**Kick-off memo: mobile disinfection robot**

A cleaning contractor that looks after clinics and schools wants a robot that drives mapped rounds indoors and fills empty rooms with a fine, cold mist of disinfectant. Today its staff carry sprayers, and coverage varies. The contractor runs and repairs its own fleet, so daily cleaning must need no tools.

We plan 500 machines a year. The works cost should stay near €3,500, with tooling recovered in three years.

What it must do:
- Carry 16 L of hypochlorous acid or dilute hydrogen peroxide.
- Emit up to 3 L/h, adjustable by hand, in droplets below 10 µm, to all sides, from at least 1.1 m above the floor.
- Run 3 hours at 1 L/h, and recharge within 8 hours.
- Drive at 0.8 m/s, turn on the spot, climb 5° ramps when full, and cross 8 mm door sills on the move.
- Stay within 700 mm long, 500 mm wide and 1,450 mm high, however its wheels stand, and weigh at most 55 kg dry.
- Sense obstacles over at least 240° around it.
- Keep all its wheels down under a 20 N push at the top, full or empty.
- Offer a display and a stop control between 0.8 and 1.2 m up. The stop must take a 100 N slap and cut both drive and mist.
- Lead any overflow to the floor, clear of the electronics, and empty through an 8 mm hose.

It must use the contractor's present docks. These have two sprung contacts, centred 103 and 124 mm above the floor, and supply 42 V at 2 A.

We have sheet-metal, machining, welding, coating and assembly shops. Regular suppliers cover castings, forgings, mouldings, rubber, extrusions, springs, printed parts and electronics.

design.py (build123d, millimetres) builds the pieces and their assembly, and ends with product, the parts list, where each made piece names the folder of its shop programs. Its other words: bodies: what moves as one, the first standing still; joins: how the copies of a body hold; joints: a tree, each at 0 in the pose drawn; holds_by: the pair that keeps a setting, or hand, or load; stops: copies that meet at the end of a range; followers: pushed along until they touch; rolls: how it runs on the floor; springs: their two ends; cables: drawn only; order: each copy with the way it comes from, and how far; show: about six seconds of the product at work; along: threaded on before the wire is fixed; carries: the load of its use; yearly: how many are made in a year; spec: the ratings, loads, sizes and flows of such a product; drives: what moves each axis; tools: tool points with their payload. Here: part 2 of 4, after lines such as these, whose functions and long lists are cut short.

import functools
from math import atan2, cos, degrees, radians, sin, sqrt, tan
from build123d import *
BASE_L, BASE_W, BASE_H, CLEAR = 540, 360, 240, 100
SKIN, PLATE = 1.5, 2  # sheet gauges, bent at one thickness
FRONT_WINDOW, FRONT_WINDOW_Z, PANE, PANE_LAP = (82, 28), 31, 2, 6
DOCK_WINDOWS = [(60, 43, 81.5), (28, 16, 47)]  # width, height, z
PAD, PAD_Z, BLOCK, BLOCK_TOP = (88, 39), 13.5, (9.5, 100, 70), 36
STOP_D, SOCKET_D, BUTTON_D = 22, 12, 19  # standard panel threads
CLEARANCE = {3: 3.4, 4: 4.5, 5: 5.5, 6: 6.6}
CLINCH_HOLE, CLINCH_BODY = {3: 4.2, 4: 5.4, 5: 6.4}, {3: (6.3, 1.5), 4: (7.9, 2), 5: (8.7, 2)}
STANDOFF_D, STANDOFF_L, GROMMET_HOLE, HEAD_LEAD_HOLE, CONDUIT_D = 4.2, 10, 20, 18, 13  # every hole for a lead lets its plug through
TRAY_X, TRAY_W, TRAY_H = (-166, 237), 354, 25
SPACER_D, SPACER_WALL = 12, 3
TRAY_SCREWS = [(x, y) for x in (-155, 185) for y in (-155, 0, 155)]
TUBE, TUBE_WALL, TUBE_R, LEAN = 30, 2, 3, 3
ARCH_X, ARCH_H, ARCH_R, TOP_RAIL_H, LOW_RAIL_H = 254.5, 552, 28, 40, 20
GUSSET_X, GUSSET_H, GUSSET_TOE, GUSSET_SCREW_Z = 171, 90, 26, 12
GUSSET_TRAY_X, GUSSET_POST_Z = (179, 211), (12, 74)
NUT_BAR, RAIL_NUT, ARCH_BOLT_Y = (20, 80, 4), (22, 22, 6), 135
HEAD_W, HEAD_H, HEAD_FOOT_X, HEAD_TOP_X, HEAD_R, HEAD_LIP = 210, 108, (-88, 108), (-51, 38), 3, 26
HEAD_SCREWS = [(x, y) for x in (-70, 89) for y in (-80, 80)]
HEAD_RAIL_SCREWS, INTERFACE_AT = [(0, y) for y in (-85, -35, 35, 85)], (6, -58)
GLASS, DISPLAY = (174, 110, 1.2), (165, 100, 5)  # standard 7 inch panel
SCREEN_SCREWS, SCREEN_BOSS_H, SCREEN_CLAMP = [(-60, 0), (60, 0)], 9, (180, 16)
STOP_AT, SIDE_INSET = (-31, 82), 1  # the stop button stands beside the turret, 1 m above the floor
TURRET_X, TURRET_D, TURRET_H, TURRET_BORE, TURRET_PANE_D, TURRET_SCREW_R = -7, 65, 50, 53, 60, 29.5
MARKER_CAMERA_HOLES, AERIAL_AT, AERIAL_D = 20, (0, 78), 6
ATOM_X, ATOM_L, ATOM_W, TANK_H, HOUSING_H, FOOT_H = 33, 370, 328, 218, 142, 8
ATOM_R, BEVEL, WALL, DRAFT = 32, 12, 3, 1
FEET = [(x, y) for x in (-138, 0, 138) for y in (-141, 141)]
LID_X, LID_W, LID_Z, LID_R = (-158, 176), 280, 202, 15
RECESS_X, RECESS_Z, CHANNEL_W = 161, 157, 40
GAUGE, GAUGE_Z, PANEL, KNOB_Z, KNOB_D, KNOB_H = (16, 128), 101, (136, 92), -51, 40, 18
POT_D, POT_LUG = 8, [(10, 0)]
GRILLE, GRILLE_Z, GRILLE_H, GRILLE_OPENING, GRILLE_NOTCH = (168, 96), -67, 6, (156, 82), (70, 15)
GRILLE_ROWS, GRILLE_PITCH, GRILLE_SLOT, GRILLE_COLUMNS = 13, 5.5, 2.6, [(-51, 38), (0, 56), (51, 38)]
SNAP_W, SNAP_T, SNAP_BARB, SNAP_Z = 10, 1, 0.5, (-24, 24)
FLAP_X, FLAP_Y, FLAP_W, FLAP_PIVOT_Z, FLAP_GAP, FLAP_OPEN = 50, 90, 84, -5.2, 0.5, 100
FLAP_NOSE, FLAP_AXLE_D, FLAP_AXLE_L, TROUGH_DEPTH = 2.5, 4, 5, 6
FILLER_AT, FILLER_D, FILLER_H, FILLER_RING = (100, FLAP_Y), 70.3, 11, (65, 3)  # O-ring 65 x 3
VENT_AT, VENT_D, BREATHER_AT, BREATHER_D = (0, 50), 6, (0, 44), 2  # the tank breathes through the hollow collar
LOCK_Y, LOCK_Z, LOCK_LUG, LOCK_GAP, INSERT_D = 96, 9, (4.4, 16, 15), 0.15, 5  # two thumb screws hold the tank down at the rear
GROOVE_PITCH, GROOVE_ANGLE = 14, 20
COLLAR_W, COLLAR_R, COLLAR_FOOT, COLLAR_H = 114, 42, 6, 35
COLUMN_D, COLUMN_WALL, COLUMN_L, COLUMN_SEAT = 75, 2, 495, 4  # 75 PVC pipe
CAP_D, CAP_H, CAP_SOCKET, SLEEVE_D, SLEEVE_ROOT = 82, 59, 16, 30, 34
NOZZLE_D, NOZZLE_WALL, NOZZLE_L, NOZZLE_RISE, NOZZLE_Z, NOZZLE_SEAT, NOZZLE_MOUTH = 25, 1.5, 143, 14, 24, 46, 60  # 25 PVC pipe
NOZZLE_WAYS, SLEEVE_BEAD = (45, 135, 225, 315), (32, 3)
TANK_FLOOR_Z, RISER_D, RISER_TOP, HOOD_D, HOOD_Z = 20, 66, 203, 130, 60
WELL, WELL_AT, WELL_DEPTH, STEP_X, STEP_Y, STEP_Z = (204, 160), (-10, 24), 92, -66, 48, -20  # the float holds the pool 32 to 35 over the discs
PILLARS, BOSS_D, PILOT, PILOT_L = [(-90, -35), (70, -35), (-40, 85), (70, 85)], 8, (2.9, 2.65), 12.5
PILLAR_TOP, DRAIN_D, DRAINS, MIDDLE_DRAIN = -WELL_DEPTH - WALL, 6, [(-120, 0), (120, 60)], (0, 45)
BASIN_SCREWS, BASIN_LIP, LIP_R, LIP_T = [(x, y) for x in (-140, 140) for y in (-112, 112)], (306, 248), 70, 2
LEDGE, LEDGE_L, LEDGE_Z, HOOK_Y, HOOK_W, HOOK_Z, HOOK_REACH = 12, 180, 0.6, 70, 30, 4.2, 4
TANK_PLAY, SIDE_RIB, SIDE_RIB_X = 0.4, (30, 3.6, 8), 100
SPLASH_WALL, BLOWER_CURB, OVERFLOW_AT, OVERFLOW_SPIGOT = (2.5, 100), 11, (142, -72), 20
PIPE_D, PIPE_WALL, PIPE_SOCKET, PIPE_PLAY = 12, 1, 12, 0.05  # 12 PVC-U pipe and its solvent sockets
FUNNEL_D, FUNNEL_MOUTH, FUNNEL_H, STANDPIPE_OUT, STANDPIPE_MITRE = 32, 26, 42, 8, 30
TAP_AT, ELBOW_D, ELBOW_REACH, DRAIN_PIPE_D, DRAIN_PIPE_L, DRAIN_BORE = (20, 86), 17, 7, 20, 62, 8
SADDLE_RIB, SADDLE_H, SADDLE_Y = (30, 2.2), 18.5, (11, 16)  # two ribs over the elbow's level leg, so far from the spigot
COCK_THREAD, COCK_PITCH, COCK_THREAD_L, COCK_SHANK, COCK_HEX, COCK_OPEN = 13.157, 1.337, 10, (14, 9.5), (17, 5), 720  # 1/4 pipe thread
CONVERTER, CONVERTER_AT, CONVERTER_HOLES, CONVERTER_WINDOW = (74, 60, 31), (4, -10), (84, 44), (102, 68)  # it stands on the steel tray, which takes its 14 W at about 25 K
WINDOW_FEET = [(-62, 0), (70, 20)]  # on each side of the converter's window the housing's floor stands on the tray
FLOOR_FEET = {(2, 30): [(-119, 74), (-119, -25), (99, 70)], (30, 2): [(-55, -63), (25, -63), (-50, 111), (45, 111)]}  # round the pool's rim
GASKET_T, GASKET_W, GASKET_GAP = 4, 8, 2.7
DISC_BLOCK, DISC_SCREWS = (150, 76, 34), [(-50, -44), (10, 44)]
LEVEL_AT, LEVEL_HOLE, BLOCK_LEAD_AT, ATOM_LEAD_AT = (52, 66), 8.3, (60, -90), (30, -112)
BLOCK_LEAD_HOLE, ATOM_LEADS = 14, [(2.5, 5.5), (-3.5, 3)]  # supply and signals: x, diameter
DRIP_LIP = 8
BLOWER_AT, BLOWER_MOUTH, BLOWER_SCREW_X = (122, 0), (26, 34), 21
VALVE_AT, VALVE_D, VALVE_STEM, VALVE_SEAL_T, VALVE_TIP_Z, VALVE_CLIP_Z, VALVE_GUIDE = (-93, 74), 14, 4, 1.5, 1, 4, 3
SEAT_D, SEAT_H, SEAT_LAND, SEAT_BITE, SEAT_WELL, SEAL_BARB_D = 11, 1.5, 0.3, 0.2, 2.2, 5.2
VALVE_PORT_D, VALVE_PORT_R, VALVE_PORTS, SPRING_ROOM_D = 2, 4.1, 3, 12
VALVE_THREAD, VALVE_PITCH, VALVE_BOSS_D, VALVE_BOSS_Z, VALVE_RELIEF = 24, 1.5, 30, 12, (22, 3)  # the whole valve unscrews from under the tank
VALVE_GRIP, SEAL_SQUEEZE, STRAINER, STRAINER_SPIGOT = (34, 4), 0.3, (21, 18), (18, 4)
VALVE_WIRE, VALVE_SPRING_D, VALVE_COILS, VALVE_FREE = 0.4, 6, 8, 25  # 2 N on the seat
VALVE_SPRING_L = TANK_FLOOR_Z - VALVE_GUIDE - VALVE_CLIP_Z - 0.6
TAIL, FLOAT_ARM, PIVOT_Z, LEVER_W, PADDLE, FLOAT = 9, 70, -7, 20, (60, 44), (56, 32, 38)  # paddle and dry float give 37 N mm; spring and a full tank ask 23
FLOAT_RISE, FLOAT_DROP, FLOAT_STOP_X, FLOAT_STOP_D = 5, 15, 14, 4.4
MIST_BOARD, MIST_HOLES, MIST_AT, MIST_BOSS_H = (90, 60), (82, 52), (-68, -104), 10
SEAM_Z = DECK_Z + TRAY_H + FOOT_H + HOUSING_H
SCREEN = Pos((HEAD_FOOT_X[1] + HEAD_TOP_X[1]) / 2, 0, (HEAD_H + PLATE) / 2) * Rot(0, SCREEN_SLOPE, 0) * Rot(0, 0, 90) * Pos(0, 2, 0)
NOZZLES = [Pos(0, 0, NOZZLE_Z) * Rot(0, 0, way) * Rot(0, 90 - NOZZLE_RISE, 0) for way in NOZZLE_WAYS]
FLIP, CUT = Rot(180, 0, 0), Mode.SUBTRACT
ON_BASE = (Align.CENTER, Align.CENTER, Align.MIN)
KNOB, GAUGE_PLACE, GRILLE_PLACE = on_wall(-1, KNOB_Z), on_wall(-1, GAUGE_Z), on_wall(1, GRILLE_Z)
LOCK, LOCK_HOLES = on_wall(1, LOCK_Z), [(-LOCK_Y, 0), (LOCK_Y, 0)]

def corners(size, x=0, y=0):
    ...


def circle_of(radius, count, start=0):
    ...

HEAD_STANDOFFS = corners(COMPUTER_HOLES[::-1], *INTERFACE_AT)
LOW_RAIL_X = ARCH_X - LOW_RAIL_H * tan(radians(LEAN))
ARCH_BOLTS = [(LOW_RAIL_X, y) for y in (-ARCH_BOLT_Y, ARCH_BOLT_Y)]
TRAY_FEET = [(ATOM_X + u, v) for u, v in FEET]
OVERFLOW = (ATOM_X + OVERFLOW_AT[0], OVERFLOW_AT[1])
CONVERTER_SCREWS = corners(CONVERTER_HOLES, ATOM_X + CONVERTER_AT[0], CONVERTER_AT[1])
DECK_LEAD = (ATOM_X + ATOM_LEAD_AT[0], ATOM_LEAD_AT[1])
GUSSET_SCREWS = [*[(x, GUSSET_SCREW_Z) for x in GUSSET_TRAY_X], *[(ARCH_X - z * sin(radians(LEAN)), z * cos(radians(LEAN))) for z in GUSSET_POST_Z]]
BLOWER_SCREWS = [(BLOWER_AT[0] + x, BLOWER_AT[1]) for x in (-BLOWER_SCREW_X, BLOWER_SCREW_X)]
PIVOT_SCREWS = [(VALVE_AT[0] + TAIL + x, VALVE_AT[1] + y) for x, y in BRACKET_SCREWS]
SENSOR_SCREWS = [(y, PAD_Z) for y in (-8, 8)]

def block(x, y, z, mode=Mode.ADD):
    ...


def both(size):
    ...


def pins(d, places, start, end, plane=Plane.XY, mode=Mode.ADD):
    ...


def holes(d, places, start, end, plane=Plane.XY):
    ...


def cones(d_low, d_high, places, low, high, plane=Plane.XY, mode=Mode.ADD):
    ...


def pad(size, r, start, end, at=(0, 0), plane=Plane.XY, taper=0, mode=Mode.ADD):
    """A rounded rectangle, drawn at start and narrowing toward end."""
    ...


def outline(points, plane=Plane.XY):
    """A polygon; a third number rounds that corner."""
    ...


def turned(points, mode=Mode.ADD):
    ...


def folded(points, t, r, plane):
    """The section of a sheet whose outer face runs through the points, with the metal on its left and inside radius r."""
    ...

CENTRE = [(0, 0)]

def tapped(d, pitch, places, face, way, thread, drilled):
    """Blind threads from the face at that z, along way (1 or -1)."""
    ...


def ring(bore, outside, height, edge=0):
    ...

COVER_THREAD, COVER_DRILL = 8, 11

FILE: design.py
def make_dock_sensor():
    back, front = -SKIN - BLOCK[0], -SKIN - PANE - 1
    with BuildPart() as part:
        block(both(56), (BLOCK_TOP + 1, 100), (back - 6, front))
        block(both(26), (PAD_Z - 6, BLOCK_TOP + 1), (back - PLATE, back))
        holes(6, [(0, DOCK_WINDOWS[1][2]), *[(y, DOCK_WINDOWS[0][2]) for y in (-18, 0, 18)]], front - 1, front)
        holes(CLEARANCE[3], SENSOR_SCREWS, back - PLATE, back)
    return part.part


def panel_fitting(d, depth, head):
    """A threaded body behind the panel's face (z = 0), and its head as a profile."""
    with BuildPart() as part:
        turned([(0, -depth), (d / 2 - 1, -depth), (d / 2 - 1, -12), (d / 2, -12), (d / 2, 0), *head])
    return part.part


def make_stop_button():
    return panel_fitting(STOP_D, 40, [(14, 0), (14, 9), (9, 9), (9, 19), (16, 19), (16, 29, 7), (0, 29)])


def make_power_button():
    return panel_fitting(BUTTON_D, 34, [(11, 0), (11, 1), (9.5, 2), (8, 2), (8, 1.5), (0, 1.5)])


def make_charging_socket():
    return panel_fitting(SOCKET_D, 20, [(7.5, 0), (7.5, 1), (6.5, 1.5), (2.8, 1.5), (2.8, -9), (0, -9)])


def make_aerial():
    return panel_fitting(AERIAL_D, 14, [(7, 0), (6.5, 14, 3), (0, 14)])


def make_grommet(t, hole, leads, lip=2):
    """It grips each lead (x, diameter); its slit, which the hole presses shut, is left out."""
    r = hole / 2
    with BuildPart() as part:
        turned([(0, -t - 2), (r, -t - 2), (r + 0.6 * lip, -t), (r, -t), (r, 0), (r + lip, 0), (r + lip, 2, 0.8), (0, 2)])
        for x, d in leads:
            holes(d, [(x, 0)], -t - 2, 2)
    return part.part


def make_cable_conduit():
    bore, r, top = CONDUIT_D / 2 - 1.3, CONDUIT_D / 2, ARCH_H + PLATE
    with BuildPart() as part:
        turned([(bore, -4), (r, -4), (r, top), (HEAD_LEAD_HOLE / 2 + 3, top), (HEAD_LEAD_HOLE / 2 + 3, top + 2), (bore, top + 2)])
    return part.part


# ---- Standard fasteners
def make_nut(d, flats, height):
    with BuildPart() as part:
        with BuildSketch():
            RegularPolygon(flats / 2, 6, major_radius=False)
            Circle(d / 2, mode=CUT)
        extrude(amount=height)
    return part.part


def make_screw(kind, d, length):
    """Button head (ISO 7380), socket cap (ISO 4762) or pan-head tapping screw."""
    r, h = {"button": (0.95 * d, 0.55 * d), "cap": (0.75 * d + 0.5, d), "tapping": (0.95 * d, 0.83 * d)}[kind]
    tip = (0.1 * d, 0.8 * d) if kind == "tapping" else (0.38 * d, 0.12 * d)
    head = [(r, 0), (r, 0.9 * h), (0.9 * r, h)] if kind == "cap" else [(r, 0), (r, 0.15 * h), (0.85 * r, 0.6 * h), (0.42 * r, h)]
    with BuildPart() as part:
        turned([(0, -length), (tip[0], -length), (d / 2, tip[1] - length), (d / 2, 0), *head, (0, h)])
        with BuildSketch(Plane.XY.offset(h)):
            RegularPolygon(0.31 * d, 6, major_radius=False)
        extrude(amount=-0.55 * h, mode=CUT)
    return part.part


def make_thumb_screw():  # DIN 653 M4 x 12
    with BuildPart() as part:
        turned([(0, -12), (1.5, -12), (2, -11.5), (2, 0), (7.6, 0), (8, 0.4), (8, 3.1), (7.6, 3.5), (0, 3.5)])
        holes(0.6, circle_of(8, 36), 0, 3.5)
    return part.part


def make_insert():
    with BuildPart() as part:
        pins(INSERT_D, CENTRE, -4, 0)
        holes(4, CENTRE, -4, 0)
    return part.part


def make_o_ring(bore, cord):
    with BuildPart() as part:
        Torus((bore + cord) / 2, cord / 2)
    return part.part


def make_clinch_nut(d):
    shank, (body, height) = CLINCH_HOLE[d], CLINCH_BODY[d]
    with BuildPart() as part:
        turned([(d / 2, -0.9), (shank / 2, -0.9), (shank / 2, 0), (body / 2, 0), (body / 2, height), (d / 2, height)])
    return part.part


def make_grooved_pin(length):
    """ISO 8745, 3 across: three grooves swell its second half."""
    with BuildPart() as part:
        turned([(0, 0), (1.2, 0), (1.5, 0.3), (1.5, length / 2), (1.53, length / 2 + 0.5), (1.53, length - 0.3), (1.2, length), (0, length)])
        with Locations((0, 0, length / 2)), PolarLocations(1.5, 3):
            Box(0.6, 0.3, length, align=ON_BASE, mode=CUT)
    return part.part


def make_valve_clip():
    with BuildPart() as part:
        add(ring(3.2, 7, 0.6))
        block((0, 4), both(2.7), (0, 0.6), CUT)
    return part.part


# ---- Tray and arch
def make_tray():
    (front, rear), y, bend = TRAY_X, TRAY_W / 2, 2 * PLATE
    with BuildPart() as part:
        extrude(folded([(y, 0), (y, TRAY_H), (-y, TRAY_H), (-y, 0)], PLATE, PLATE, Plane.YZ.offset(front + bend)), amount=rear - front - 2 * bend)
        extrude(folded([(rear, 0), (rear, TRAY_H), (front, TRAY_H), (front, 0)], PLATE, PLATE, Plane.XZ), amount=y - bend, both=True)
        for way in (-1, 1):
            block(TRAY_X, (way * y, way * (y - PLATE)), (0, TRAY_H - bend - 1))
        holes(CLEARANCE[5], TRAY_SCREWS, TRAY_H - PLATE, TRAY_H)
        holes(CLINCH_HOLE[4], TRAY_FEET, TRAY_H - PLATE, TRAY_H)
        holes(CLINCH_HOLE[3], CONVERTER_SCREWS, TRAY_H - PLATE, TRAY_H)
        holes(GROMMET_HOLE, [DECK_LEAD, OVERFLOW], TRAY_H - PLATE, TRAY_H)
        holes(CLINCH_HOLE[4], [(x, GUSSET_SCREW_Z) for x in GUSSET_TRAY_X], -y, y, Plane.XZ)
    return part.part


def make_tray_spacer():
    return ring(SPACER_D - 2 * SPACER_WALL, SPACER_D, TRAY_H - PLATE)


def tube(size, start, end, plane=Plane.XY):
    pad(size, TUBE_R, start, end, plane=plane)
    pad(tuple(s - 2 * TUBE_WALL for s in size), TUBE_R - TUBE_WALL, start, end, plane=plane, mode=CUT)


def post(foot, screws=()):
    """A leaning square tube, sawn level at its foot."""
    with BuildPart() as part:
        tube((TUBE, TUBE), foot - 5, ARCH_H - TOP_RAIL_H)
        split(bisect_by=Plane((0, 0, foot), z_dir=(sin(radians(LEAN)), 0, cos(radians(LEAN)))))
        for y, z in screws:
            holes(CLEARANCE[4], [(0, z)], 0, -y, Plane.XZ)
    return part.part


def make_left_post():
    return post(0, [(-TUBE / 2, z) for z in GUSSET_POST_Z])


def make_right_post():
    return post(0, [(TUBE / 2, z) for z in GUSSET_POST_Z])


def make_nut_bar():
    with BuildPart() as part:
        pad(NUT_BAR[:2], 2, 0, NUT_BAR[2], (0, sum(GUSSET_POST_Z) / 2))
        holes(4, [(0, z) for z in GUSSET_POST_Z], 0, NUT_BAR[2])
    return part.part


def make_rail_nut():
    with BuildPart() as part:
        pad(RAIL_NUT[:2], 2, 0, RAIL_NUT[2])
        holes(6, CENTRE, 0, RAIL_NUT[2])
    return part.part


CENTRE_POST_FOOT = LOW_RAIL_H / cos(radians(LEAN))


def make_centre_post():
    return post(CENTRE_POST_FOOT)


def make_low_rail():
    with BuildPart() as part:
        tube((TUBE, LOW_RAIL_H), *both(TRAY_W - 2 * TUBE), Plane.XZ)
        holes(HEAD_LEAD_HOLE, [(ARCH_X - LOW_RAIL_X, 0)], *both(LOW_RAIL_H))
        holes(CLEARANCE[6], [(0, y) for _, y in ARCH_BOLTS], -LOW_RAIL_H / 2, 0)
    return part.part


def make_top_rail():
    x, y, top = TUBE / 2, TRAY_W / 2 - PLATE, TOP_RAIL_H - PLATE
    with BuildPart() as part:
        extrude(folded([(-x, top), (-x, 0), (x, 0), (x, top)], PLATE, PLATE, Plane.XZ), amount=y, both=True)
        fillet(part.edges().filter_by(Axis.X).group_by(Axis.Z)[-1], ARCH_R - PLATE)
        holes(HEAD_LEAD_HOLE, CENTRE, 0, PLATE)
    return part.part


def make_arch_cap():
    y = TRAY_W / 2
    with BuildPart() as part:
        extrude(folded([(y, 0), (y, TOP_RAIL_H), (-y, TOP_RAIL_H), (-y, 0)], PLATE, ARCH_R - PLATE, Plane.YZ), amount=TUBE / 2, both=True)
        holes(HEAD_LEAD_HOLE, CENTRE, TOP_RAIL_H - PLATE, TOP_RAIL_H)
        holes(CLINCH_HOLE[4], HEAD_RAIL_SCREWS, TOP_RAIL_H - PLATE, TOP_RAIL_H)
    return part.part


def make_gusset():
    rear, lean = ARCH_X + TUBE / 2 - GUSSET_X, GUSSET_H * tan(radians(LEAN))
    with BuildPart() as part:
        extrude(outline([(0, 0, 1), (rear, 0, 1), (rear - lean, GUSSET_H, 1), (rear - lean - TUBE, GUSSET_H, 2), (0, GUSSET_TOE, 2)]), amount=PLATE)
        holes(CLEARANCE[4], [(x - GUSSET_X, z) for x, z in GUSSET_SCREWS], 0, PLATE)
    return part.part


# ---- Head
HEAD_CORNERS = [(HEAD_FOOT_X[1], PLATE), (HEAD_TOP_X[1], HEAD_H), (HEAD_TOP_X[0], HEAD_H), (HEAD_FOOT_X[0], PLATE)]
HEAD_LIPS = (HEAD_FOOT_X[0] + HEAD_LIP, HEAD_FOOT_X[1] - HEAD_LIP)
TURRET_HOLES = circle_of(TURRET_SCREW_R, 3, 60)
TURRET_PROFILE = [(TURRET_BORE / 2, 0), (TURRET_D / 2, 0), (TURRET_D / 2, TURRET_H - 0.5), (TURRET_D / 2 - 0.5, TURRET_H), (TURRET_PANE_D / 2 + 0.2, TURRET_H), (TURRET_PANE_D / 2 + 0.2, TURRET_H - PANE), (TURRET_BORE / 2, TURRET_H - PANE)]
TURRET_LEAD, TURRET_LEAD_D = (TURRET_X + 20.8, 0), 8  # for the camera's 1.25 mm plug


def make_head_wrap():
    top = (HEAD_H - SKIN, HEAD_H)
    with BuildPart() as part:
        extrude(folded([(HEAD_LIPS[1], PLATE), *HEAD_CORNERS, (HEAD_LIPS[0], PLATE)], SKIN, HEAD_R, Plane.XZ), amount=HEAD_W / 2, both=True)
        pad((DISPLAY[0] + 1, DISPLAY[1] + 1), 1, 1, -SKIN - 0.5, plane=Plane(SCREEN), mode=CUT)
        holes(CLINCH_HOLE[3], HEAD_SCREWS, PLATE, PLATE + SKIN)
        holes(CLEARANCE[3], [(TURRET_X + u, v) for u, v in TURRET_HOLES + [(0, y) for y in both(MARKER_CAMERA_HOLES)]], *top)
        holes(TURRET_LEAD_D, [TURRET_LEAD], *top)
        holes(AERIAL_D + 0.4, [AERIAL_AT], *top)
        holes(STOP_D + 0.3, [STOP_AT], *top)
    return part.part


def make_head_side():
    with BuildPart() as part:
        with BuildSketch():
            add(outline([(*p, HEAD_R + SKIN) for p in HEAD_CORNERS]))
            offset(amount=-SKIN)
            with Locations((sum(HEAD_LIPS) / 2, PLATE)):
                Rectangle(HEAD_LIPS[1] - HEAD_LIPS[0] - 1, 2 * SKIN, align=(Align.CENTER, Align.MIN))
        extrude(amount=SKIN)
    return part.part


def make_head_floor():
    with BuildPart() as part:
        pad((HEAD_FOOT_X[1] - HEAD_FOOT_X[0] - 14, HEAD_W), 2, 0, PLATE, (sum(HEAD_FOOT_X) / 2 - 1, 0))
        holes(CLEARANCE[3], HEAD_SCREWS, 0, PLATE)
        holes(CLEARANCE[4], HEAD_RAIL_SCREWS, 0, PLATE)
        holes(HEAD_LEAD_HOLE, CENTRE, 0, PLATE)
        holes(STANDOFF_D, HEAD_STANDOFFS, 0, PLATE)
    return part.part


def make_touchscreen():
    back = -DISPLAY[2]
    with BuildPart() as part:
        pad(GLASS[:2], 4, 0, GLASS[2])
        pad(DISPLAY[:2], 1, 0, back)
        pad((154, 86), 0, GLASS[2], GLASS[2] - 0.2, mode=CUT)
        pad((70, 40), 1, back, back - 5)
        pins(7, SCREEN_SCREWS, back, back - SCREEN_BOSS_H)
        holes(3, SCREEN_SCREWS, back - 1, back - SCREEN_BOSS_H)
    return part.part


SCREEN_CLAMP_Z = -DISPLAY[2] - SCREEN_BOSS_H - SKIN


def make_screen_clamp():  # draws the glass on to its tape
    x, width = SCREEN_CLAMP[0] / 2, SCREEN_CLAMP[1]
    with BuildPart() as part:
        extrude(folded([(-x, -SKIN), (-x, SCREEN_CLAMP_Z), (x, SCREEN_CLAMP_Z), (x, -SKIN)], SKIN, SKIN, Plane.XZ), amount=width / 2, both=True)
        holes(CLEARANCE[3], SCREEN_SCREWS, SCREEN_CLAMP_Z, SCREEN_CLAMP_Z + SKIN)
    return part.part


def make_turret():
    with BuildPart() as part:
        turned(TURRET_PROFILE)
        tapped(3, 0.5, TURRET_HOLES, 0, 1, COVER_THREAD, COVER_DRILL)
    return part.part


def make_turret_window():
    with BuildPart() as part:
        Cylinder(TURRET_PANE_D / 2, PANE, align=ON_BASE)
    return part.part


def make_marker_camera():
    with BuildPart() as part:
        pad((30, 30), 3, 0, 16)
        turned([(0, 16), (7, 16), (7, 34), (10, 37), (10, 44), (0, 45)])
        holes(3, [(0, y) for y in both(MARKER_CAMERA_HOLES)], 0, 7)
    return part.part


# ---- Atomizer: ABS mouldings, all drawn along z
SLOPE = tan(radians(DRAFT))


@functools.cache
def tub(height, inset=0):
    """The atomizer's form from the seam up (or down, if height is negative), or the room that lies inset within it."""
    z = height - inset if height > 0 else height + inset
    x, y, lean = ATOM_L / 2 - inset, ATOM_W / 2 - inset, abs(z) * SLOPE
    with BuildPart() as part:
        extrude(outline([(-x, 0), (x, 0), (x - lean, z, ATOM_R - inset), (lean - x, z, ATOM_R - inset)], Plane.XZ), amount=ATOM_W, both=True)
        extrude(outline([(-y, 0), (y, 0), (y - 2 * lean, 2 * z), (2 * lean - y, 2 * z)], Plane.YZ), amount=ATOM_L, both=True, mode=Mode.INTERSECT)
        cheeks = [f for f in part.faces() if abs(f.normal_at().Y) > 0.99]
        chamfer([e for f in cheeks for e in f.edges() if abs(e.center().Z) > 1], BEVEL - 0.6 * inset)
    return part.part


def hollows(grow=0):
    """Cuts the cover's pocket, the hand recess and the rear channel, each larger by grow."""
    top = TANK_H + 2
    for x, width, r, floor in ((LID_X[0], LID_W, LID_R, LID_Z), (RECESS_X, LID_W, 4, RECESS_Z), (RECESS_X, CHANNEL_W, 4, -2)):
        front, width = x - grow - (1 if width == LID_W and x > 0 else 0), width + 2 * grow + (2 if x < 0 else 0)
        pad((400, width), r + grow, top, floor - grow, (front + 200, 0), taper=DRAFT, mode=CUT)


@functools.cache
def tank_room(inset):
    with BuildPart() as part:
        add(tub(TANK_H, inset))
        hollows(inset)
    return part.part


def slot(size, start, end, plane, taper=0, mode=Mode.ADD):
    with BuildSketch(plane.offset(start)) as shape:
        SlotOverall(size[1], size[0], rotation=90)
    extrude(shape.sketch, amount=end - start, taper=taper, mode=mode)


SPIGOT_HOLE = RISER_D + 8  # for the collar
TROUGH = [((9.5, FLAP_W + 2 * FLAP_GAP), (FLAP_X - 1.75, FLAP_Y), TROUGH_DEPTH),  # room for the flap's nose, and the seats of its axles
          ((FLAP_AXLE_D + 0.5, FLAP_W + 2 * (FLAP_AXLE_L + FLAP_GAP)), (FLAP_X, FLAP_Y), FLAP_AXLE_D / 2 + 0.2 - FLAP_PIVOT_Z - WALL)]


def tank_moulding():
    under, neck = LID_Z - WALL, LID_Z - FILLER_H
    with BuildPart() as part:
        add(tank_room(0))
        add(tank_room(WALL), mode=CUT)
        for (w, l), at, depth in TROUGH:
            pad((w + 5, l + 5), 2.5, under, LID_Z - depth - 2.5, at, taper=DRAFT)
        for size, at, depth in TROUGH:
            pad(size, 0, LID_Z, LID_Z - depth, at, taper=0.6, mode=CUT)
        cones(FILLER_D + 4.6, FILLER_D + 5, [FILLER_AT], neck, under)  # filler neck
        cones(FILLER_D - 0.12, FILLER_D + 0.1, [FILLER_AT], neck, LID_Z, mode=CUT)
        cones(FILLER_D, FILLER_D + 2, [FILLER_AT], LID_Z - 1.8, LID_Z, mode=CUT)
        holes(SPIGOT_HOLE, CENTRE, under, LID_Z)
        slot(GAUGE, 1, -WALL - 1, Plane(GAUGE_PLACE), mode=CUT)
    return part.part


def make_tank():
    with BuildPart() as part:
        add(tank_moulding())
        holes(VENT_D, [VENT_AT], LID_Z - WALL, LID_Z)
        holes(CLEARANCE[4], LOCK_HOLES, 1, -WALL - 1, Plane(LOCK))
    return part.part


RISER_SLOPE = 1.1 * SLOPE


def riser(inset=0):
    top, foot = RISER_D / 2 - inset, RISER_D / 2 - inset + (RISER_TOP - HOOD_Z) * RISER_SLOPE
    low, knee = TANK_FLOOR_Z + WALL - inset, HOOD_Z - inset / 2
    return [(0, low), (HOOD_D / 2 - inset / 2, low), (foot, knee), (top, RISER_TOP), (0, RISER_TOP)]


def floor_moulding():
    with BuildPart() as part:
        add(tank_room(WALL + 0.12))
        block(both(ATOM_L), both(ATOM_W), (0, TANK_FLOOR_Z + WALL), Mode.INTERSECT)
        with BuildPart(mode=CUT):
            add(tank_room(2 * WALL))
            block(both(ATOM_L), both(ATOM_W), (0, TANK_FLOOR_Z), Mode.INTERSECT)
        turned(riser())
        turned(riser(WALL), CUT)
        for size, places in FLOOR_FEET.items():
            for at in places:
                pad(size, 0, TANK_FLOOR_Z, 0, at, taper=0.6)
        cones(VALVE_BOSS_D, VALVE_BOSS_D + 0.3, [VALVE_AT], VALVE_BOSS_Z, TANK_FLOOR_Z)
        cones(VALVE_THREAD - VALVE_PITCH - 0.2, VALVE_THREAD - VALVE_PITCH - 0.5, [VALVE_AT], VALVE_BOSS_Z, TANK_FLOOR_Z + WALL, mode=CUT)
    return part.part


def make_tank_floor():
    with BuildPart() as part:
        add(floor_moulding())
        holes(CLEARANCE[4], LOCK_HOLES, 0, -2 * WALL - 1, Plane(LOCK))
        holes(VALVE_THREAD, [VALVE_AT], VALVE_BOSS_Z, TANK_FLOOR_Z + WALL)
    return part.part


def make_tank_ledge():  # the tank's front slides under the basin's hooks with it
    with BuildPart() as part:
        extrude(outline([(0, 0), (LEDGE, 0), (LEDGE, WALL), (WALL, WALL), (WALL, LEDGE), (0, LEDGE)], Plane.XZ), amount=LEDGE_L / 2, both=True)
    return part.part


def make_level_window():
    with BuildPart() as part:
        block(both(GAUGE[0] + 10), both(GAUGE[1] + 10), (-WALL - PANE, -WALL))
        slot((GAUGE[0] - 0.3, GAUGE[1] - 0.3), -WALL, 0, Plane.XY)
    return part.part


MIST_BOSSES = corners(MIST_HOLES, *MIST_AT)
PILLAR_CAP = -WALL - PILOT_L
HOUSING_FLOOR = WALL - HOUSING_H
FUNNEL_Z = -WALL - GASKET_GAP - FUNNEL_H
TAP_FOOT = -WELL_DEPTH - WALL - PILOT_L
TAP_Z = TAP_FOOT - ELBOW_REACH
DRAIN = Pos(TAP_AT[0], TAP_AT[1] + ELBOW_REACH, TAP_Z) * Rot(-90, 0, 0)
COCK = DRAIN * Pos(0, 0, DRAIN_PIPE_L)
COCK_HOLE = Pos(TAP_AT[0], ATOM_W / 2 + TAP_Z * SLOPE, TAP_Z) * Rot(-90 - DRAFT, 0, 0)  # in the right cheek

def housing_moulding():
    sole = -HOUSING_H - FOOT_H
    with BuildPart() as part:
        add(tub(-HOUSING_H))
        add(tub(-HOUSING_H, WALL), mode=CUT)
        with BuildPart(mode=CUT):  # rebate for the basin
            add(tub(-HOUSING_H, WALL / 2))
            block(both(ATOM_L), both(ATOM_W), (-WALL, 0), Mode.INTERSECT)
        cones(15, 16, FEET + WINDOW_FEET, sole, -HOUSING_H)
        cones(10, 10.8, FEET + WINDOW_FEET, sole + WALL, HOUSING_FLOOR, mode=CUT)
        holes(5, FEET + WINDOW_FEET, sole, HOUSING_FLOOR)
        cones(17, 15, PILLARS, HOUSING_FLOOR, PILLAR_TOP)
        cones(11.6, 9.6, PILLARS, -HOUSING_H, PILLAR_TOP - WALL, mode=CUT)
        cones(19.8, 15.4, BASIN_SCREWS, HOUSING_FLOOR, PILLAR_CAP)
        cones(14.8, 10.4, BASIN_SCREWS, -HOUSING_H, PILLAR_CAP - 2.5, mode=CUT)
        cones(BOSS_D, BOSS_D - 0.6, BASIN_SCREWS, PILLAR_CAP, -WALL)
        cones(*PILOT[::-1], BASIN_SCREWS, PILLAR_CAP, -WALL, mode=CUT)
        holes(DRAIN_D, DRAINS, -HOUSING_H, HOUSING_FLOOR)
        cones(6.8, 6.2, MIST_BOSSES, HOUSING_FLOOR, HOUSING_FLOOR + MIST_BOSS_H)
        cones(2.2, 2.4, MIST_BOSSES, HOUSING_FLOOR + 0.5, HOUSING_FLOOR + MIST_BOSS_H, mode=CUT)
        cones(21, 20.4, [ATOM_LEAD_AT], HOUSING_FLOOR, HOUSING_FLOOR + DRIP_LIP)  # drip lip
        cones(16.6, 16, [ATOM_LEAD_AT], -HOUSING_H, HOUSING_FLOOR + DRIP_LIP, mode=CUT)
        cones(24.4, 21, [OVERFLOW_AT], HOUSING_FLOOR, FUNNEL_Z)  # the standpipe hangs in this pillar by its funnel
        cones(19.4, 16, [OVERFLOW_AT], -HOUSING_H, FUNNEL_Z - WALL, mode=CUT)
        cones(PIPE_D + 1.2, PIPE_D + 1, [OVERFLOW_AT], FUNNEL_Z - WALL, FUNNEL_Z, mode=CUT)
        pad(CONVERTER_WINDOW, 6, HOUSING_FLOOR, -HOUSING_H, CONVERTER_AT, taper=DRAFT, mode=CUT)  # the blower also draws air through here, round the converter
        pad(GRILLE_OPENING, 3, 1, -WALL - 1, plane=Plane(GRILLE_PLACE), mode=CUT)
        holes(POT_D + 0.3, CENTRE, 1, -WALL - 1, Plane(KNOB))
        holes(3, POT_LUG, 1, -WALL - 1, Plane(KNOB))
    return part.part


def make_housing():
    with BuildPart() as part:
        add(housing_moulding())
        holes(DRAIN_D, [MIDDLE_DRAIN], -HOUSING_H, HOUSING_FLOOR)
        holes(GROMMET_HOLE, CENTRE, 1, -WALL - 1, Plane(COCK_HOLE))
    return part.part


@functools.cache
def well(grow=0):
    """The pool, less the step that carries the float's bracket."""
    with BuildPart() as part:
        pad((WELL[0] + 2 * grow, WELL[1] + 2 * grow), 14 + grow, 0, -WELL_DEPTH - grow, WELL_AT, taper=2)
        pad((120, 120), 8 - grow, -WELL_DEPTH - grow, STEP_Z - grow, (STEP_X - 58 - grow, STEP_Y + 58 + grow), taper=2, mode=CUT)
    return part.part


LEVER_TOP, LIP_H = VALVE_TIP_Z - PIVOT_Z, TANK_FLOOR_Z - GASKET_GAP
FLOAT_STOP_Z = PIVOT_Z + (LEVER_TOP - SKIN - (FLOAT_STOP_X + FLOAT_STOP_D / 2) * sin(radians(FLOAT_DROP))) / cos(radians(FLOAT_DROP))


LIP_MIDDLE = -LIP_H * tan(radians(2)) - LIP_T / 2  # of its top, from its outer face
SKIRT_X, SKIRT_Y = ATOM_L / 2 - 2 * WALL, ATOM_W / 2 - 2 * WALL
HOOK_X, HOOK_DRAFT = LEDGE + 1.5 * TANK_PLAY - SKIRT_X, 3.5
HOOK_WINDOWS = [(HOOK_X - HOOK_REACH / 2 - 0.6, y) for y in both(2 * HOOK_Y)]
HOOK_WINDOW = (HOOK_REACH + 1.2, HOOK_W + 1.4)


def lip_line(out):
    """Size and corner radius of a line that runs round the basin's lip, so far outside it."""
    return tuple(s + 2 * out for s in BASIN_LIP), LIP_R + out


def make_mist_gasket():
    with BuildPart() as part:
        pad(*lip_line(LIP_MIDDLE + GASKET_W / 2), 0, GASKET_T)
        pad(*lip_line(LIP_MIDDLE - GASKET_W / 2), 0, GASKET_T, mode=CUT)
    return part.part


def basin_moulding():
    floor, tip = -WELL_DEPTH - WALL, HOOK_X - HOOK_REACH - TANK_PLAY
    hook = [(HOOK_X, 0), (HOOK_X - 0.3, HOOK_Z), (tip, HOOK_Z), (tip + 0.1, HOOK_Z + 1.5), (tip + 1.5, HOOK_Z + WALL), (HOOK_X + WALL - 0.2, HOOK_Z + WALL), (HOOK_X + WALL, 0)]
    with BuildPart() as part:
        add(tub(-HOUSING_H, WALL / 2 + 0.3))
        block(both(ATOM_L), both(ATOM_W), (-WALL, 0), Mode.INTERSECT)
        add(well(WALL))
        add(well(), mode=CUT)
        pad(*lip_line(0), 0, LIP_H, taper=2)
        pad(*lip_line(LIP_MIDDLE - LIP_T / 2), LIP_H, 0, taper=0.6, mode=CUT)
        pad((BLOWER_MOUTH[0] + 5, BLOWER_MOUTH[1] + 5), 4.5, 0, BLOWER_CURB, BLOWER_AT, taper=2)
        pad(BLOWER_MOUTH, 2, BLOWER_CURB, -WALL, BLOWER_AT, taper=1, mode=CUT)
        pad(SPLASH_WALL, 0, 0, TANK_FLOOR_Z, (WELL_AT[0] + WELL[0] / 2 + SPLASH_WALL[0], 0), taper=0.6)  # shields the blower, and props the tank's floor
        cones(12, 11.6, [OVERFLOW_AT], 0, 2)  # overflow, 9 under the blower's curb
        cones(11.2, 11.6, [OVERFLOW_AT], -WALL - OVERFLOW_SPIGOT, -WALL)  # it hangs free in the funnel
        cones(7.2, 7.7, [OVERFLOW_AT], -WALL - OVERFLOW_SPIGOT, 2, mode=CUT)
        cones(PIPE_D - 0.22, PIPE_D, [TAP_AT], TAP_FOOT, floor)  # the pool's drain, for a 12 solvent socket
        cones(7.2, 7.5, [TAP_AT], TAP_FOOT, -WELL_DEPTH, mode=CUT)
        for y in (TAP_AT[1] + reach for reach in SADDLE_Y):  # the elbow is cemented into this saddle too, which takes the cock's torque off the spigot
            pad(SADDLE_RIB, 0, floor, floor - SADDLE_H, (TAP_AT[0], y), taper=0.6)
            holes(ELBOW_D + 2 * PIPE_PLAY, [(TAP_AT[0], TAP_Z)], *both(SADDLE_RIB[1]), Plane.XZ.offset(-y))
        for at in HOOK_WINDOWS:  # hooks, each over a window for the mould's steel
            pad(HOOK_WINDOW, 0, 0, -WALL, at, taper=-2, mode=CUT)
            extrude(outline(hook, Plane.XZ.offset(-at[1])), amount=HOOK_W / 2, both=True)
        for at in corners((2 * SIDE_RIB_X, 2 * (SKIRT_Y - TANK_PLAY) - SIDE_RIB[1])):  # ribs that lead the tank's skirt into place
            pad(SIDE_RIB[:2], 0, 0, SIDE_RIB[2], at, taper=7)
        for y, _ in LOCK_HOLES:
            pad(LOCK_LUG[:2], 0, 0, LOCK_LUG[2], (SKIRT_X - LOCK_GAP - LOCK_LUG[0] / 2, y), taper=DRAFT)
        holes(3.9, BASIN_SCREWS, -WALL, 0)
        cones(FLOAT_STOP_D + 0.6, FLOAT_STOP_D, [(VALVE_AT[0] + TAIL + FLOAT_STOP_X, VALVE_AT[1])], STEP_Z, FLOAT_STOP_Z)
        cones(BOSS_D - 0.6, BOSS_D, DISC_SCREWS, floor - PILOT_L, floor)
        cones(*PILOT[::-1], DISC_SCREWS, -WELL_DEPTH - PILOT_L, -WELL_DEPTH, mode=CUT)
        cones(BOSS_D - 0.6, BOSS_D, PIVOT_SCREWS, STEP_Z - PILOT_L - 2.5, STEP_Z - WALL)
        cones(*PILOT[::-1], PIVOT_SCREWS, STEP_Z - PILOT_L, STEP_Z, mode=CUT)
        cones(BOSS_D, BOSS_D - 0.6, BLOWER_SCREWS, 0, PILOT_L - 0.5)
        cones(*PILOT, BLOWER_SCREWS, -WALL, PILOT_L - WALL, mode=CUT)
        holes(BLOCK_LEAD_HOLE, [BLOCK_LEAD_AT], -WALL, 0)
    return part.part


def make_basin():
    with BuildPart() as part:
        add(basin_moulding())
        holes(INSERT_D, LOCK_HOLES, 0, -4 * WALL, Plane(LOCK))
        holes(LEVEL_HOLE, [LEVEL_AT], -WELL_DEPTH - WALL, -WELL_DEPTH)
    return part.part


# ---- Overflow and drain, all rigid
PIPE_BORE, SOCKET_BORE = PIPE_D - 2 * PIPE_WALL, PIPE_D + 0.1
STANDPIPE_L = SEAM_Z + FUNNEL_Z + PIPE_SOCKET - CLEAR + STANDPIPE_OUT
FUNNEL_NECK, FUNNEL_KNEE = PIPE_D / 2 + WALL, PIPE_SOCKET + 12
FUNNEL_OUTSIDE = [(FUNNEL_NECK - 0.5, 0), (FUNNEL_NECK, 0.5), (FUNNEL_NECK, PIPE_SOCKET + 2), (FUNNEL_D / 2, FUNNEL_KNEE - 1), (FUNNEL_D / 2, FUNNEL_H)]
FUNNEL_INSIDE = [(FUNNEL_MOUTH / 2, FUNNEL_H), (FUNNEL_MOUTH / 2, FUNNEL_KNEE), (PIPE_BORE / 2, PIPE_SOCKET + 2)]
DRAIN_SPIGOT_R, DRAIN_SPIGOT_L, DRAIN_THREAD_L, DRAIN_DRILL = (PIPE_D - PIPE_PLAY) / 2, PIPE_SOCKET + 0.5, 13, (11.8, 17)
DRAIN_PIPE_OUTSIDE = [(DRAIN_SPIGOT_R - 0.5, 0), (DRAIN_SPIGOT_R, 0.5), (DRAIN_SPIGOT_R, DRAIN_SPIGOT_L), (DRAIN_PIPE_D / 2 - 1, DRAIN_SPIGOT_L), (DRAIN_PIPE_D / 2, DRAIN_SPIGOT_L + 1)]
COCK_SEAT, COCK_END, SPOUT_THREAD, SPOUT_L = -4, COCK_SHANK[1] + COCK_HEX[1], (10, 1, 6), 13  # thread: diameter, pitch, where it starts


def make_standpipe():  # straight down through the base; its slanted end finds the grommets, and drips under the floor plate
    with BuildPart() as part:
        add(ring(PIPE_BORE, PIPE_D, STANDPIPE_L + PIPE_D).moved(Pos(0, 0, -PIPE_D)))
        split(bisect_by=Plane((0, 0, 0), z_dir=(-sin(radians(STANDPIPE_MITRE)), 0, cos(radians(STANDPIPE_MITRE)))))
    return part.part


def make_funnel():
    with BuildPart() as part:
        turned([*FUNNEL_OUTSIDE, *FUNNEL_INSIDE, (PIPE_BORE / 2, PIPE_SOCKET), (SOCKET_BORE / 2, PIPE_SOCKET), (SOCKET_BORE / 2, 0.4), (SOCKET_BORE / 2 + 0.4, 0)])
    return part.part


def make_funnel_gasket():  # keeps the mist out of the housing, and the funnel on its pillar
    return ring(FUNNEL_MOUTH - 2, FUNNEL_D + 2, GASKET_T)


def make_drain_elbow():
    end, legs = ELBOW_REACH + PIPE_SOCKET, (Plane.XY, Plane.ZX)
    with BuildPart() as part:
        Sphere(ELBOW_D / 2 + 0.3)
        for leg in legs:
            pins(ELBOW_D, CENTRE, 0, end, leg)
        Sphere(PIPE_BORE / 2, mode=CUT)
        for leg in legs:
            holes(PIPE_BORE - 1, CENTRE, 0, end, leg)
            holes(PIPE_D + PIPE_PLAY, CENTRE, ELBOW_REACH, end, leg)
    return part.part


def make_drain_pipe():  # it ends just inside the cheek, so that the basin goes in with it
    with BuildPart() as part:
        turned([(DRAIN_BORE / 2, 0), *DRAIN_PIPE_OUTSIDE, (DRAIN_PIPE_D / 2, DRAIN_PIPE_L), (DRAIN_BORE / 2, DRAIN_PIPE_L)])
        holes(COCK_THREAD, CENTRE, DRAIN_PIPE_L - DRAIN_THREAD_L, DRAIN_PIPE_L)
        holes(DRAIN_DRILL[0], CENTRE, DRAIN_PIPE_L - DRAIN_DRILL[1], DRAIN_PIPE_L)
    return part.part


def make_drain_cock():  # screwed in from outside, on PTFE tape; a deep socket passes over the spout
    (shank, length), (flats, height), (d, _, start) = COCK_SHANK, COCK_HEX, SPOUT_THREAD
    with BuildPart() as part:
        turned([(0, -COCK_THREAD_L), (COCK_THREAD / 2 - 0.8, -COCK_THREAD_L), (COCK_THREAD / 2, 0.8 - COCK_THREAD_L), (COCK_THREAD / 2, 2), (shank / 2, 3), (shank / 2, length), (0, length)])
        with BuildSketch(Plane.XY.offset(length)):
            RegularPolygon(flats / 2, 6, major_radius=False)
        extrude(amount=height)
        holes(6, CENTRE, -COCK_THREAD_L, COCK_SEAT)
        holes(d + 0.4, CENTRE, COCK_SEAT, start)
        holes(d, CENTRE, start, COCK_END)
    return part.part


def make_drain_spout():  # two turns by its knurl lift it off the seat; its nozzle takes an 8 hose. Its stem seal and stop aren't drawn
    (d, _, start), knurl, tip = SPOUT_THREAD, COCK_END + 0.5, COCK_END + SPOUT_L
    with BuildPart() as part:
        turned([(0, COCK_SEAT), (3.5, COCK_SEAT), (3.5, start), (d / 2, start), (d / 2, knurl), (8, knurl), (8, knurl + 4.5), (4, knurl + 4.5), (4, tip - 3), (4.6, tip - 3), (3.8, tip), (0, tip)])
        holes(0.8, circle_of(8, 30), knurl, knurl + 4.5)
        holes(5, CENTRE, COCK_SEAT + 1.5, tip)
        holes(4, [(0, COCK_SEAT + 4)], *both(d), Plane.YZ)
    return part.part


COVER_X, COVER_Y = (LID_X[0] + 1, LID_X[1]), LID_W / 2 - 1
FLAP_EDGE, FLAP_TAB_X = FLAP_X + FLAP_PIVOT_Z - 1.6, 90
FLAP_TIP_X = FLAP_X + FLAP_PIVOT_Z * sin(radians(FLAP_OPEN)) + (COVER_X[1] - 3 - FLAP_X) * cos(radians(FLAP_OPEN))
FLAP_TAB_Y = sqrt((COLUMN_D / 2) ** 2 - FLAP_TIP_X**2)  # the open flap leans on the column with this tab


def grooves():
    """The fine diagonal ribbing of cover and flap, inside a plain border."""
    with BuildSketch(mode=Mode.PRIVATE) as lines:
        with Locations(Rot(0, 0, GROOVE_ANGLE)), GridLocations(0, GROOVE_PITCH, 1, 27):
            Rectangle(2 * ATOM_L, 3)
        with Locations((sum(COVER_X) / 2, 0)):
            RectangleRounded(COVER_X[1] - COVER_X[0] - 12, 2 * COVER_Y - 18, 8, mode=Mode.INTERSECT)
        RectangleRounded(COLLAR_W + 4, COLLAR_W + 4, COLLAR_R + 2, mode=CUT)
    extrude([f for f in lines.sketch.faces() if f.area > 30], amount=-0.5, mode=CUT)


def make_tank_cover():
    (front, rear), y = COVER_X, COVER_Y
    left, right, tab_x, tab_y = *(FLAP_Y + v for v in both(FLAP_W + 2 * FLAP_GAP)), FLAP_TAB_X - FLAP_GAP, FLAP_TAB_Y - FLAP_GAP
    notch = [(rear, tab_y, 1), (tab_x, tab_y, 3.5), (tab_x, left, 2.5), (FLAP_EDGE, left), (FLAP_EDGE, right), (rear, right, 1)]
    with BuildPart() as part:
        extrude(outline([(front, -y, LID_R), (rear, -y, 3), *notch, (rear, y, 3), (front, y, LID_R)]), amount=-WALL)
        grooves()
        holes(SPIGOT_HOLE, CENTRE, -WALL, 0)
        holes(VENT_D, [VENT_AT], -WALL, 0)
    return part.part


PLUG_BORE, PLUG_H, PLUG_GROOVE, PLUG_GROOVE_Z = 60, 9, 4, -4.5
PLUG_OUTSIDE = [(FILLER_D / 2 - 1.3, -PLUG_H), (FILLER_D / 2 - 0.5, 0.8 - PLUG_H), (FILLER_D / 2 - 0.5, 0)]


def make_filling_flap():  # its axles lie in the tank's seats, and the cover shuts them in
    front, rear, (left, right) = FLAP_X - FLAP_NOSE, COVER_X[1], (FLAP_Y + v for v in both(FLAP_W))
    with BuildPart() as part:
        extrude(outline([(front, left), (FLAP_TAB_X, left, 3), (FLAP_TAB_X, FLAP_TAB_Y, 3), (rear, FLAP_TAB_Y, 3), (rear, right, 3), (front, right)]), amount=-WALL)
        grooves()
        for edge, out in ((left, -1), (right, 1)):
            block([FLAP_X + x for x in both(FLAP_AXLE_D)], (edge, edge - out * WALL), (FLAP_PIVOT_Z, -WALL))
            pins(FLAP_AXLE_D, [(FLAP_X, FLAP_PIVOT_Z)], out * WALL - edge, -out * FLAP_AXLE_L - edge, Plane.XZ)
        pins(PLUG_BORE - 0.2, [FILLER_AT], -WALL, -WALL - 1.5)  # pilot for the plug
        holes(PLUG_BORE - 3.2, [FILLER_AT], -WALL, -WALL - 1.5)
    return part.part


def make_filler_plug():
    with BuildPart() as part:
        turned([(PLUG_BORE / 2, -PLUG_H), *PLUG_OUTSIDE, (PLUG_BORE / 2, 0)])
        with Locations((0, 0, PLUG_GROOVE_Z - PLUG_GROOVE / 2)):
            add(ring(FILLER_RING[0], FILLER_D, PLUG_GROOVE), mode=CUT)
    return part.part


SOCKET_R = COLUMN_D / 2 + 0.05
SPIGOT_L = 20  # cemented on the riser, so that the tank's top and floor both hold the column
COLLAR_BORE = [*[(RISER_D / 2 + 0.12 + (RISER_TOP - LID_Z - WALL - z) * RISER_SLOPE, z) for z in (-SPIGOT_L, COLUMN_SEAT)], (SOCKET_R, COLUMN_SEAT), (SOCKET_R + 0.3, COLLAR_H)]
COLLAR_ROOF = COLLAR_H - 4.5
COLLAR_HUB = [(SOCKET_R + 2.8, COLLAR_ROOF), (SOCKET_R + 2.3, 1), (SPIGOT_HOLE / 2 - 0.5, 1), (SPIGOT_HOLE / 2 - 0.8, -SPIGOT_L)]


def skirt(inset, top):
    """The collar's outside, or the room that lies inset within it: a rounded square at the foot, which blends into a circle at the top."""
    width, knee = COLLAR_W - 2 * inset, COLLAR_FOOT - inset / 3
    with BuildPart() as part:
        pad((width, width), COLLAR_R - inset, 0, knee, taper=2)
        with BuildSketch(Plane.XY.offset(top)) as neck:
            Circle(SOCKET_R + 4)
        loft([part.faces().sort_by(Axis.Z)[-1], neck.sketch.face()], ruled=True)
    return part.part


def make_collar():
    with BuildPart() as part:
        add(skirt(0, COLLAR_H))
        add(skirt(WALL, COLLAR_ROOF), mode=CUT)
        turned([(0, COLLAR_ROOF), *COLLAR_HUB, (0, -SPIGOT_L)])
        turned([(0, -SPIGOT_L), *COLLAR_BORE, (0, COLLAR_H)], CUT)
        cones(BREATHER_D, BREATHER_D + 0.35, [BREATHER_AT], COLLAR_H - 16, COLLAR_H, mode=CUT)
    return part.part


def make_column():
    return ring(COLUMN_D - 2 * COLUMN_WALL, COLUMN_D, COLUMN_L)


CAP_ROOM = [(SOCKET_R + 0.2, 0), (SOCKET_R, CAP_SOCKET), (SOCKET_R - 0.6, CAP_SOCKET), (SOCKET_R - 1.35, CAP_H - 4.6, 0.8), (0, CAP_H - WALL)]
CAP_OUTSIDE = [(0, CAP_H), (6, CAP_H), (CAP_D / 2 - 0.6, CAP_H - 2, 4.5), (CAP_D / 2, 0)]


NOZZLE_BORE = NOZZLE_D - 2 * NOZZLE_WALL
BEAD_R, BEAD_FOOT = SLEEVE_BEAD[0] / 2, NOZZLE_MOUTH - SLEEVE_BEAD[1]
SLEEVE_OUTSIDE = [(BEAD_R - 1, NOZZLE_MOUTH), (BEAD_R, NOZZLE_MOUTH - 1), (BEAD_R, BEAD_FOOT), (SLEEVE_D / 2 - 0.05, BEAD_FOOT), (SLEEVE_D / 2 - 0.05, SLEEVE_ROOT)]
SLEEVE_INSIDE = [(NOZZLE_D / 2 + 0.55, NOZZLE_MOUTH), (NOZZLE_D / 2 + 0.05, NOZZLE_MOUTH - 0.5), (NOZZLE_D / 2 + 0.05, NOZZLE_SEAT), (NOZZLE_BORE / 2, NOZZLE_SEAT), (NOZZLE_BORE / 2, SLEEVE_ROOT)]


def cap_moulding():
    with BuildPart() as part:
        turned(CAP_ROOM + CAP_OUTSIDE)
    return part.part


def make_nozzle_cap():
    with BuildPart() as part:
        add(cap_moulding())
        for place in NOZZLES:
            holes(SLEEVE_D, CENTRE, SLEEVE_ROOT - 6, NOZZLE_MOUTH, Plane(place))
    return part.part


def make_nozzle_sleeve():
    with BuildPart() as part:
        turned(SLEEVE_OUTSIDE + SLEEVE_INSIDE[::-1])
    return part.part


def make_nozzle():
    return ring(NOZZLE_BORE, NOZZLE_D, NOZZLE_L)


def make_knob_panel():
    with BuildPart() as part:
        pad(PANEL, 5, 0, PANE)
        holes(POT_D + 0.3, CENTRE, 0, PANE)
    return part.part


SHAFT_D, SHAFT_END, KNOB_HUB, KNOB_BORE = 6, 14, 5.5, 5.97  # 6 mm knurled potentiometer shaft, from the knob's rim
KNOB_ROOM = [(KNOB_D / 2 - 2.6, 0), (KNOB_D / 2 - 3.4, KNOB_H - WALL, 0.5), (0, KNOB_H - WALL)]
KNOB_LIFT = PANE + 1


def knob_moulding():
    with BuildPart() as part:
        turned([(0, KNOB_H), (KNOB_D / 2 - 1, KNOB_H, 2), (KNOB_D / 2, 0), *KNOB_ROOM])
        cones(1.4, 2.8, circle_of(KNOB_D / 2, 24), 2, KNOB_H, mode=CUT)
        cones(SHAFT_D + 3.6, SHAFT_D + 4, CENTRE, KNOB_HUB, KNOB_H - WALL)
        cones(5.7, 5.4, CENTRE, KNOB_HUB, KNOB_H - WALL, mode=CUT)
        pad((1.2, 9), 0.5, KNOB_H, KNOB_H - 0.5, (0, 11), mode=CUT)
    return part.part


def make_knob():
    with BuildPart() as part:
        add(knob_moulding())
        holes(KNOB_BORE, CENTRE, KNOB_HUB, SHAFT_END + 0.5)
        holes(5.8, CENTRE, KNOB_HUB, KNOB_H - WALL)
    return part.part


def make_potentiometer():
    with BuildPart() as part:
        pins(24, CENTRE, -WALL - 12, -WALL)
        block(both(16), (-18, 0), (-WALL - 4, -WALL - 2))
        pins(POT_D, CENTRE, -WALL, PANE + 4)
        pins(2.7, POT_LUG, -WALL, -1)
        holes(SHAFT_D + 0.1, CENTRE, -WALL - 6, PANE + 4)
        holes(14.2, CENTRE, -WALL - 6.1, -WALL - 3.9)
    return part.part


def make_potentiometer_shaft():
    end = KNOB_LIFT + SHAFT_END
    with BuildPart() as part:
        pins(SHAFT_D, CENTRE, -WALL - 6, end)
        chamfer(part.edges().sort_by(Axis.Z)[-1], 0.5)
        pins(14, CENTRE, -WALL - 6, -WALL - 4)
        with Locations((0, 0, KNOB_LIFT + KNOB_HUB)), PolarLocations(SHAFT_D / 2, 18):
            Box(0.5, 0.3, SHAFT_END, align=ON_BASE, mode=CUT)
    return part.part


GRILLE_T = 2
SNAP_X, SNAP_CATCH = GRILLE_OPENING[0] / 2 - 0.15, -WALL - 0.15
SNAP_WINDOW, SNAP_WINDOWS = (2.6, SNAP_W + 1.4), [(x * (SNAP_X + 0.65), z) for x in (-1, 1) for z in SNAP_Z]


def make_grille():
    (w, h), under = GRILLE, GRILLE_H - GRILLE_T
    catch = SNAP_CATCH
    root, barb = SNAP_X - 0.55, SNAP_X + SNAP_BARB + 0.15
    snap = [(root, under), (SNAP_X, catch), (barb, catch), (barb, catch - 0.5), (SNAP_X - 0.3, catch - 2.2), (SNAP_X - SNAP_T + 0.1, catch - 2.2), (SNAP_X - SNAP_T, catch), (root - SNAP_T - 0.1, under)]
    with BuildPart() as part:
        pad((w, h), 5, 0, GRILLE_H, taper=2)
        pad((w - 2 * GRILLE_T, h - 2 * GRILLE_T), 3, 0, under, taper=2, mode=CUT)
        pad((GRILLE_NOTCH[0], 2 * GRILLE_NOTCH[1]), 3, GRILLE_H, 0, (0, h / 2), taper=2, mode=CUT)
        for x, length in GRILLE_COLUMNS:
            with Locations((x, -6, under)), GridLocations(0, GRILLE_PITCH, 1, GRILLE_ROWS):
                Box(length, GRILLE_SLOT, GRILLE_T, align=ON_BASE, mode=CUT)
        for at in SNAP_WINDOWS:
            pad(SNAP_WINDOW, 0, GRILLE_H, under, at, taper=3.5, mode=CUT)
        for z in SNAP_Z:  # clips, each over a window for the mould's steel
            mirror(extrude(outline(snap, Plane.XZ.offset(z)), amount=SNAP_W / 2, both=True), Plane.YZ)
        for at in corners((2 * GRILLE_COLUMNS[2][0], GRILLE_OPENING[1] - 2)):  # ribs that locate it in the opening
            pad((14, 1.6), 0, under, -WALL, at, taper=1)
    return part.part


# ---- Feed valve and float
VALVE_FLANGE, STRAINER_Z = VALVE_BOSS_Z - VALVE_SEAL_T + SEAL_SQUEEZE, TANK_FLOOR_Z + WALL - 1
VALVE_FOOT, VALVE_NECK, SEAT_FOOT = VALVE_FLANGE - VALVE_GRIP[1], VALVE_FLANGE + VALVE_RELIEF[1], STRAINER_Z + STRAINER_SPIGOT[1]
VALVE_SEAT, SPRING_ROOF = SEAT_FOOT + SEAT_H, TANK_FLOOR_Z - VALVE_GUIDE  # grit settles below the seat
SEAT_R_OUT, SPIGOT_R_OUT, THREAD_R = (SEAT_D + SEAT_LAND) / 2, STRAINER_SPIGOT[0] / 2, VALVE_THREAD / 2
VALVE_CAP_TOP = [(SEAT_R_OUT, VALVE_SEAT), (SEAT_R_OUT + SEAT_H, SEAT_FOOT), (SPIGOT_R_OUT - 0.5, SEAT_FOOT), (SPIGOT_R_OUT, SEAT_FOOT - 0.5), (SPIGOT_R_OUT, STRAINER_Z), (THREAD_R - 1, STRAINER_Z), (THREAD_R, STRAINER_Z - 1)]
VALVE_PORT_PLACES = circle_of(VALVE_PORT_R, VALVE_PORTS)
POPPET_HEAD = VALVE_SEAT - SEAT_BITE + VALVE_SEAL_T
BARB_TOP = POPPET_HEAD - VALVE_SEAL_T  # the seal snaps over this barb
POPPET_PROFILE = [(0, VALVE_TIP_Z), (1, VALVE_TIP_Z), (VALVE_STEM / 2, VALVE_TIP_Z + 1), (VALVE_STEM / 2, BARB_TOP - 1.2), (SEAL_BARB_D / 2, BARB_TOP - 0.4), (SEAL_BARB_D / 2, BARB_TOP), (VALVE_STEM / 2, BARB_TOP),
                  (VALVE_STEM / 2, POPPET_HEAD), (VALVE_D / 2, POPPET_HEAD), (VALVE_D / 2, VALVE_SEAT + 4), (0, VALVE_SEAT + 4)]
CLIP_GROOVE = (3.2, 0.7)  # DIN 6799


def make_valve_cap():  # its flange is knurled for the fingers
    neck, grip = VALVE_RELIEF[0] / 2, VALVE_GRIP[0] / 2
    with BuildPart() as part:
        turned([(0, VALVE_SEAT), *VALVE_CAP_TOP, (THREAD_R, VALVE_NECK), (neck, VALVE_NECK), (neck, VALVE_FLANGE), (grip, VALVE_FLANGE), (grip, VALVE_FOOT), (0, VALVE_FOOT)])
        holes(SEAT_D - SEAT_LAND, CENTRE, VALVE_SEAT - SEAT_WELL, VALVE_SEAT)
        holes(SPRING_ROOM_D, CENTRE, VALVE_FOOT, SPRING_ROOF)
        holes(VALVE_STEM + 0.4, CENTRE, SPRING_ROOF, VALVE_SEAT)
        holes(VALVE_PORT_D, VALVE_PORT_PLACES, SPRING_ROOF, VALVE_SEAT)
    return part.part


def make_valve_cap_seal():  # it stays on the cap, in the thread's relief
    return ring(VALVE_RELIEF[0] + 0.4, VALVE_BOSS_D + 1, VALVE_SEAL_T)


def make_strainer():  # the mesh in its six windows isn't drawn
    (outside, height), (bore, rim) = STRAINER, STRAINER_SPIGOT
    with BuildPart() as part:
        pins(outside, CENTRE, 0, height)
        holes(bore - 0.06, CENTRE, 0, height - 1.5)
        with Locations((0, 0, rim + 0.5)), PolarLocations(bore / 2, 6):
            Box(6, 7, height - rim - 3, align=ON_BASE, mode=CUT)
    return part.part


def make_poppet():
    with BuildPart() as part:
        turned(POPPET_PROFILE)
        with Locations((0, 0, VALVE_CLIP_Z)):
            add(ring(CLIP_GROOVE[0], VALVE_D, CLIP_GROOVE[1]), mode=CUT)
    return part.part


def make_valve_seal():
    return ring(VALVE_STEM - 0.2, VALVE_D, VALVE_SEAL_T)


def make_valve_spring():
    return ring(VALVE_SPRING_D - 2 * VALVE_WIRE, VALVE_SPRING_D, VALVE_SPRING_L)


def make_float_lever():
    y = LEVER_W / 2
    with BuildPart() as part:
        pad((FLOAT_ARM + TAIL + 16, 10), 3, LEVER_TOP - SKIN, LEVER_TOP, ((FLOAT_ARM - TAIL) / 2, 0))
        pad(PADDLE, 5, LEVER_TOP - SKIN, LEVER_TOP, (FLOAT_ARM, 0))  # the weight that opens the valve
        extrude(folded([(y, -5), (y, LEVER_TOP), (-y, LEVER_TOP), (-y, -5)], SKIN, SKIN, Plane.YZ), amount=6, both=True)
        holes(3.3, CENTRE, -y, y, Plane.XZ)
        holes(CLEARANCE[4], [(FLOAT_ARM, 0)], 0, LEVER_TOP)
    return part.part
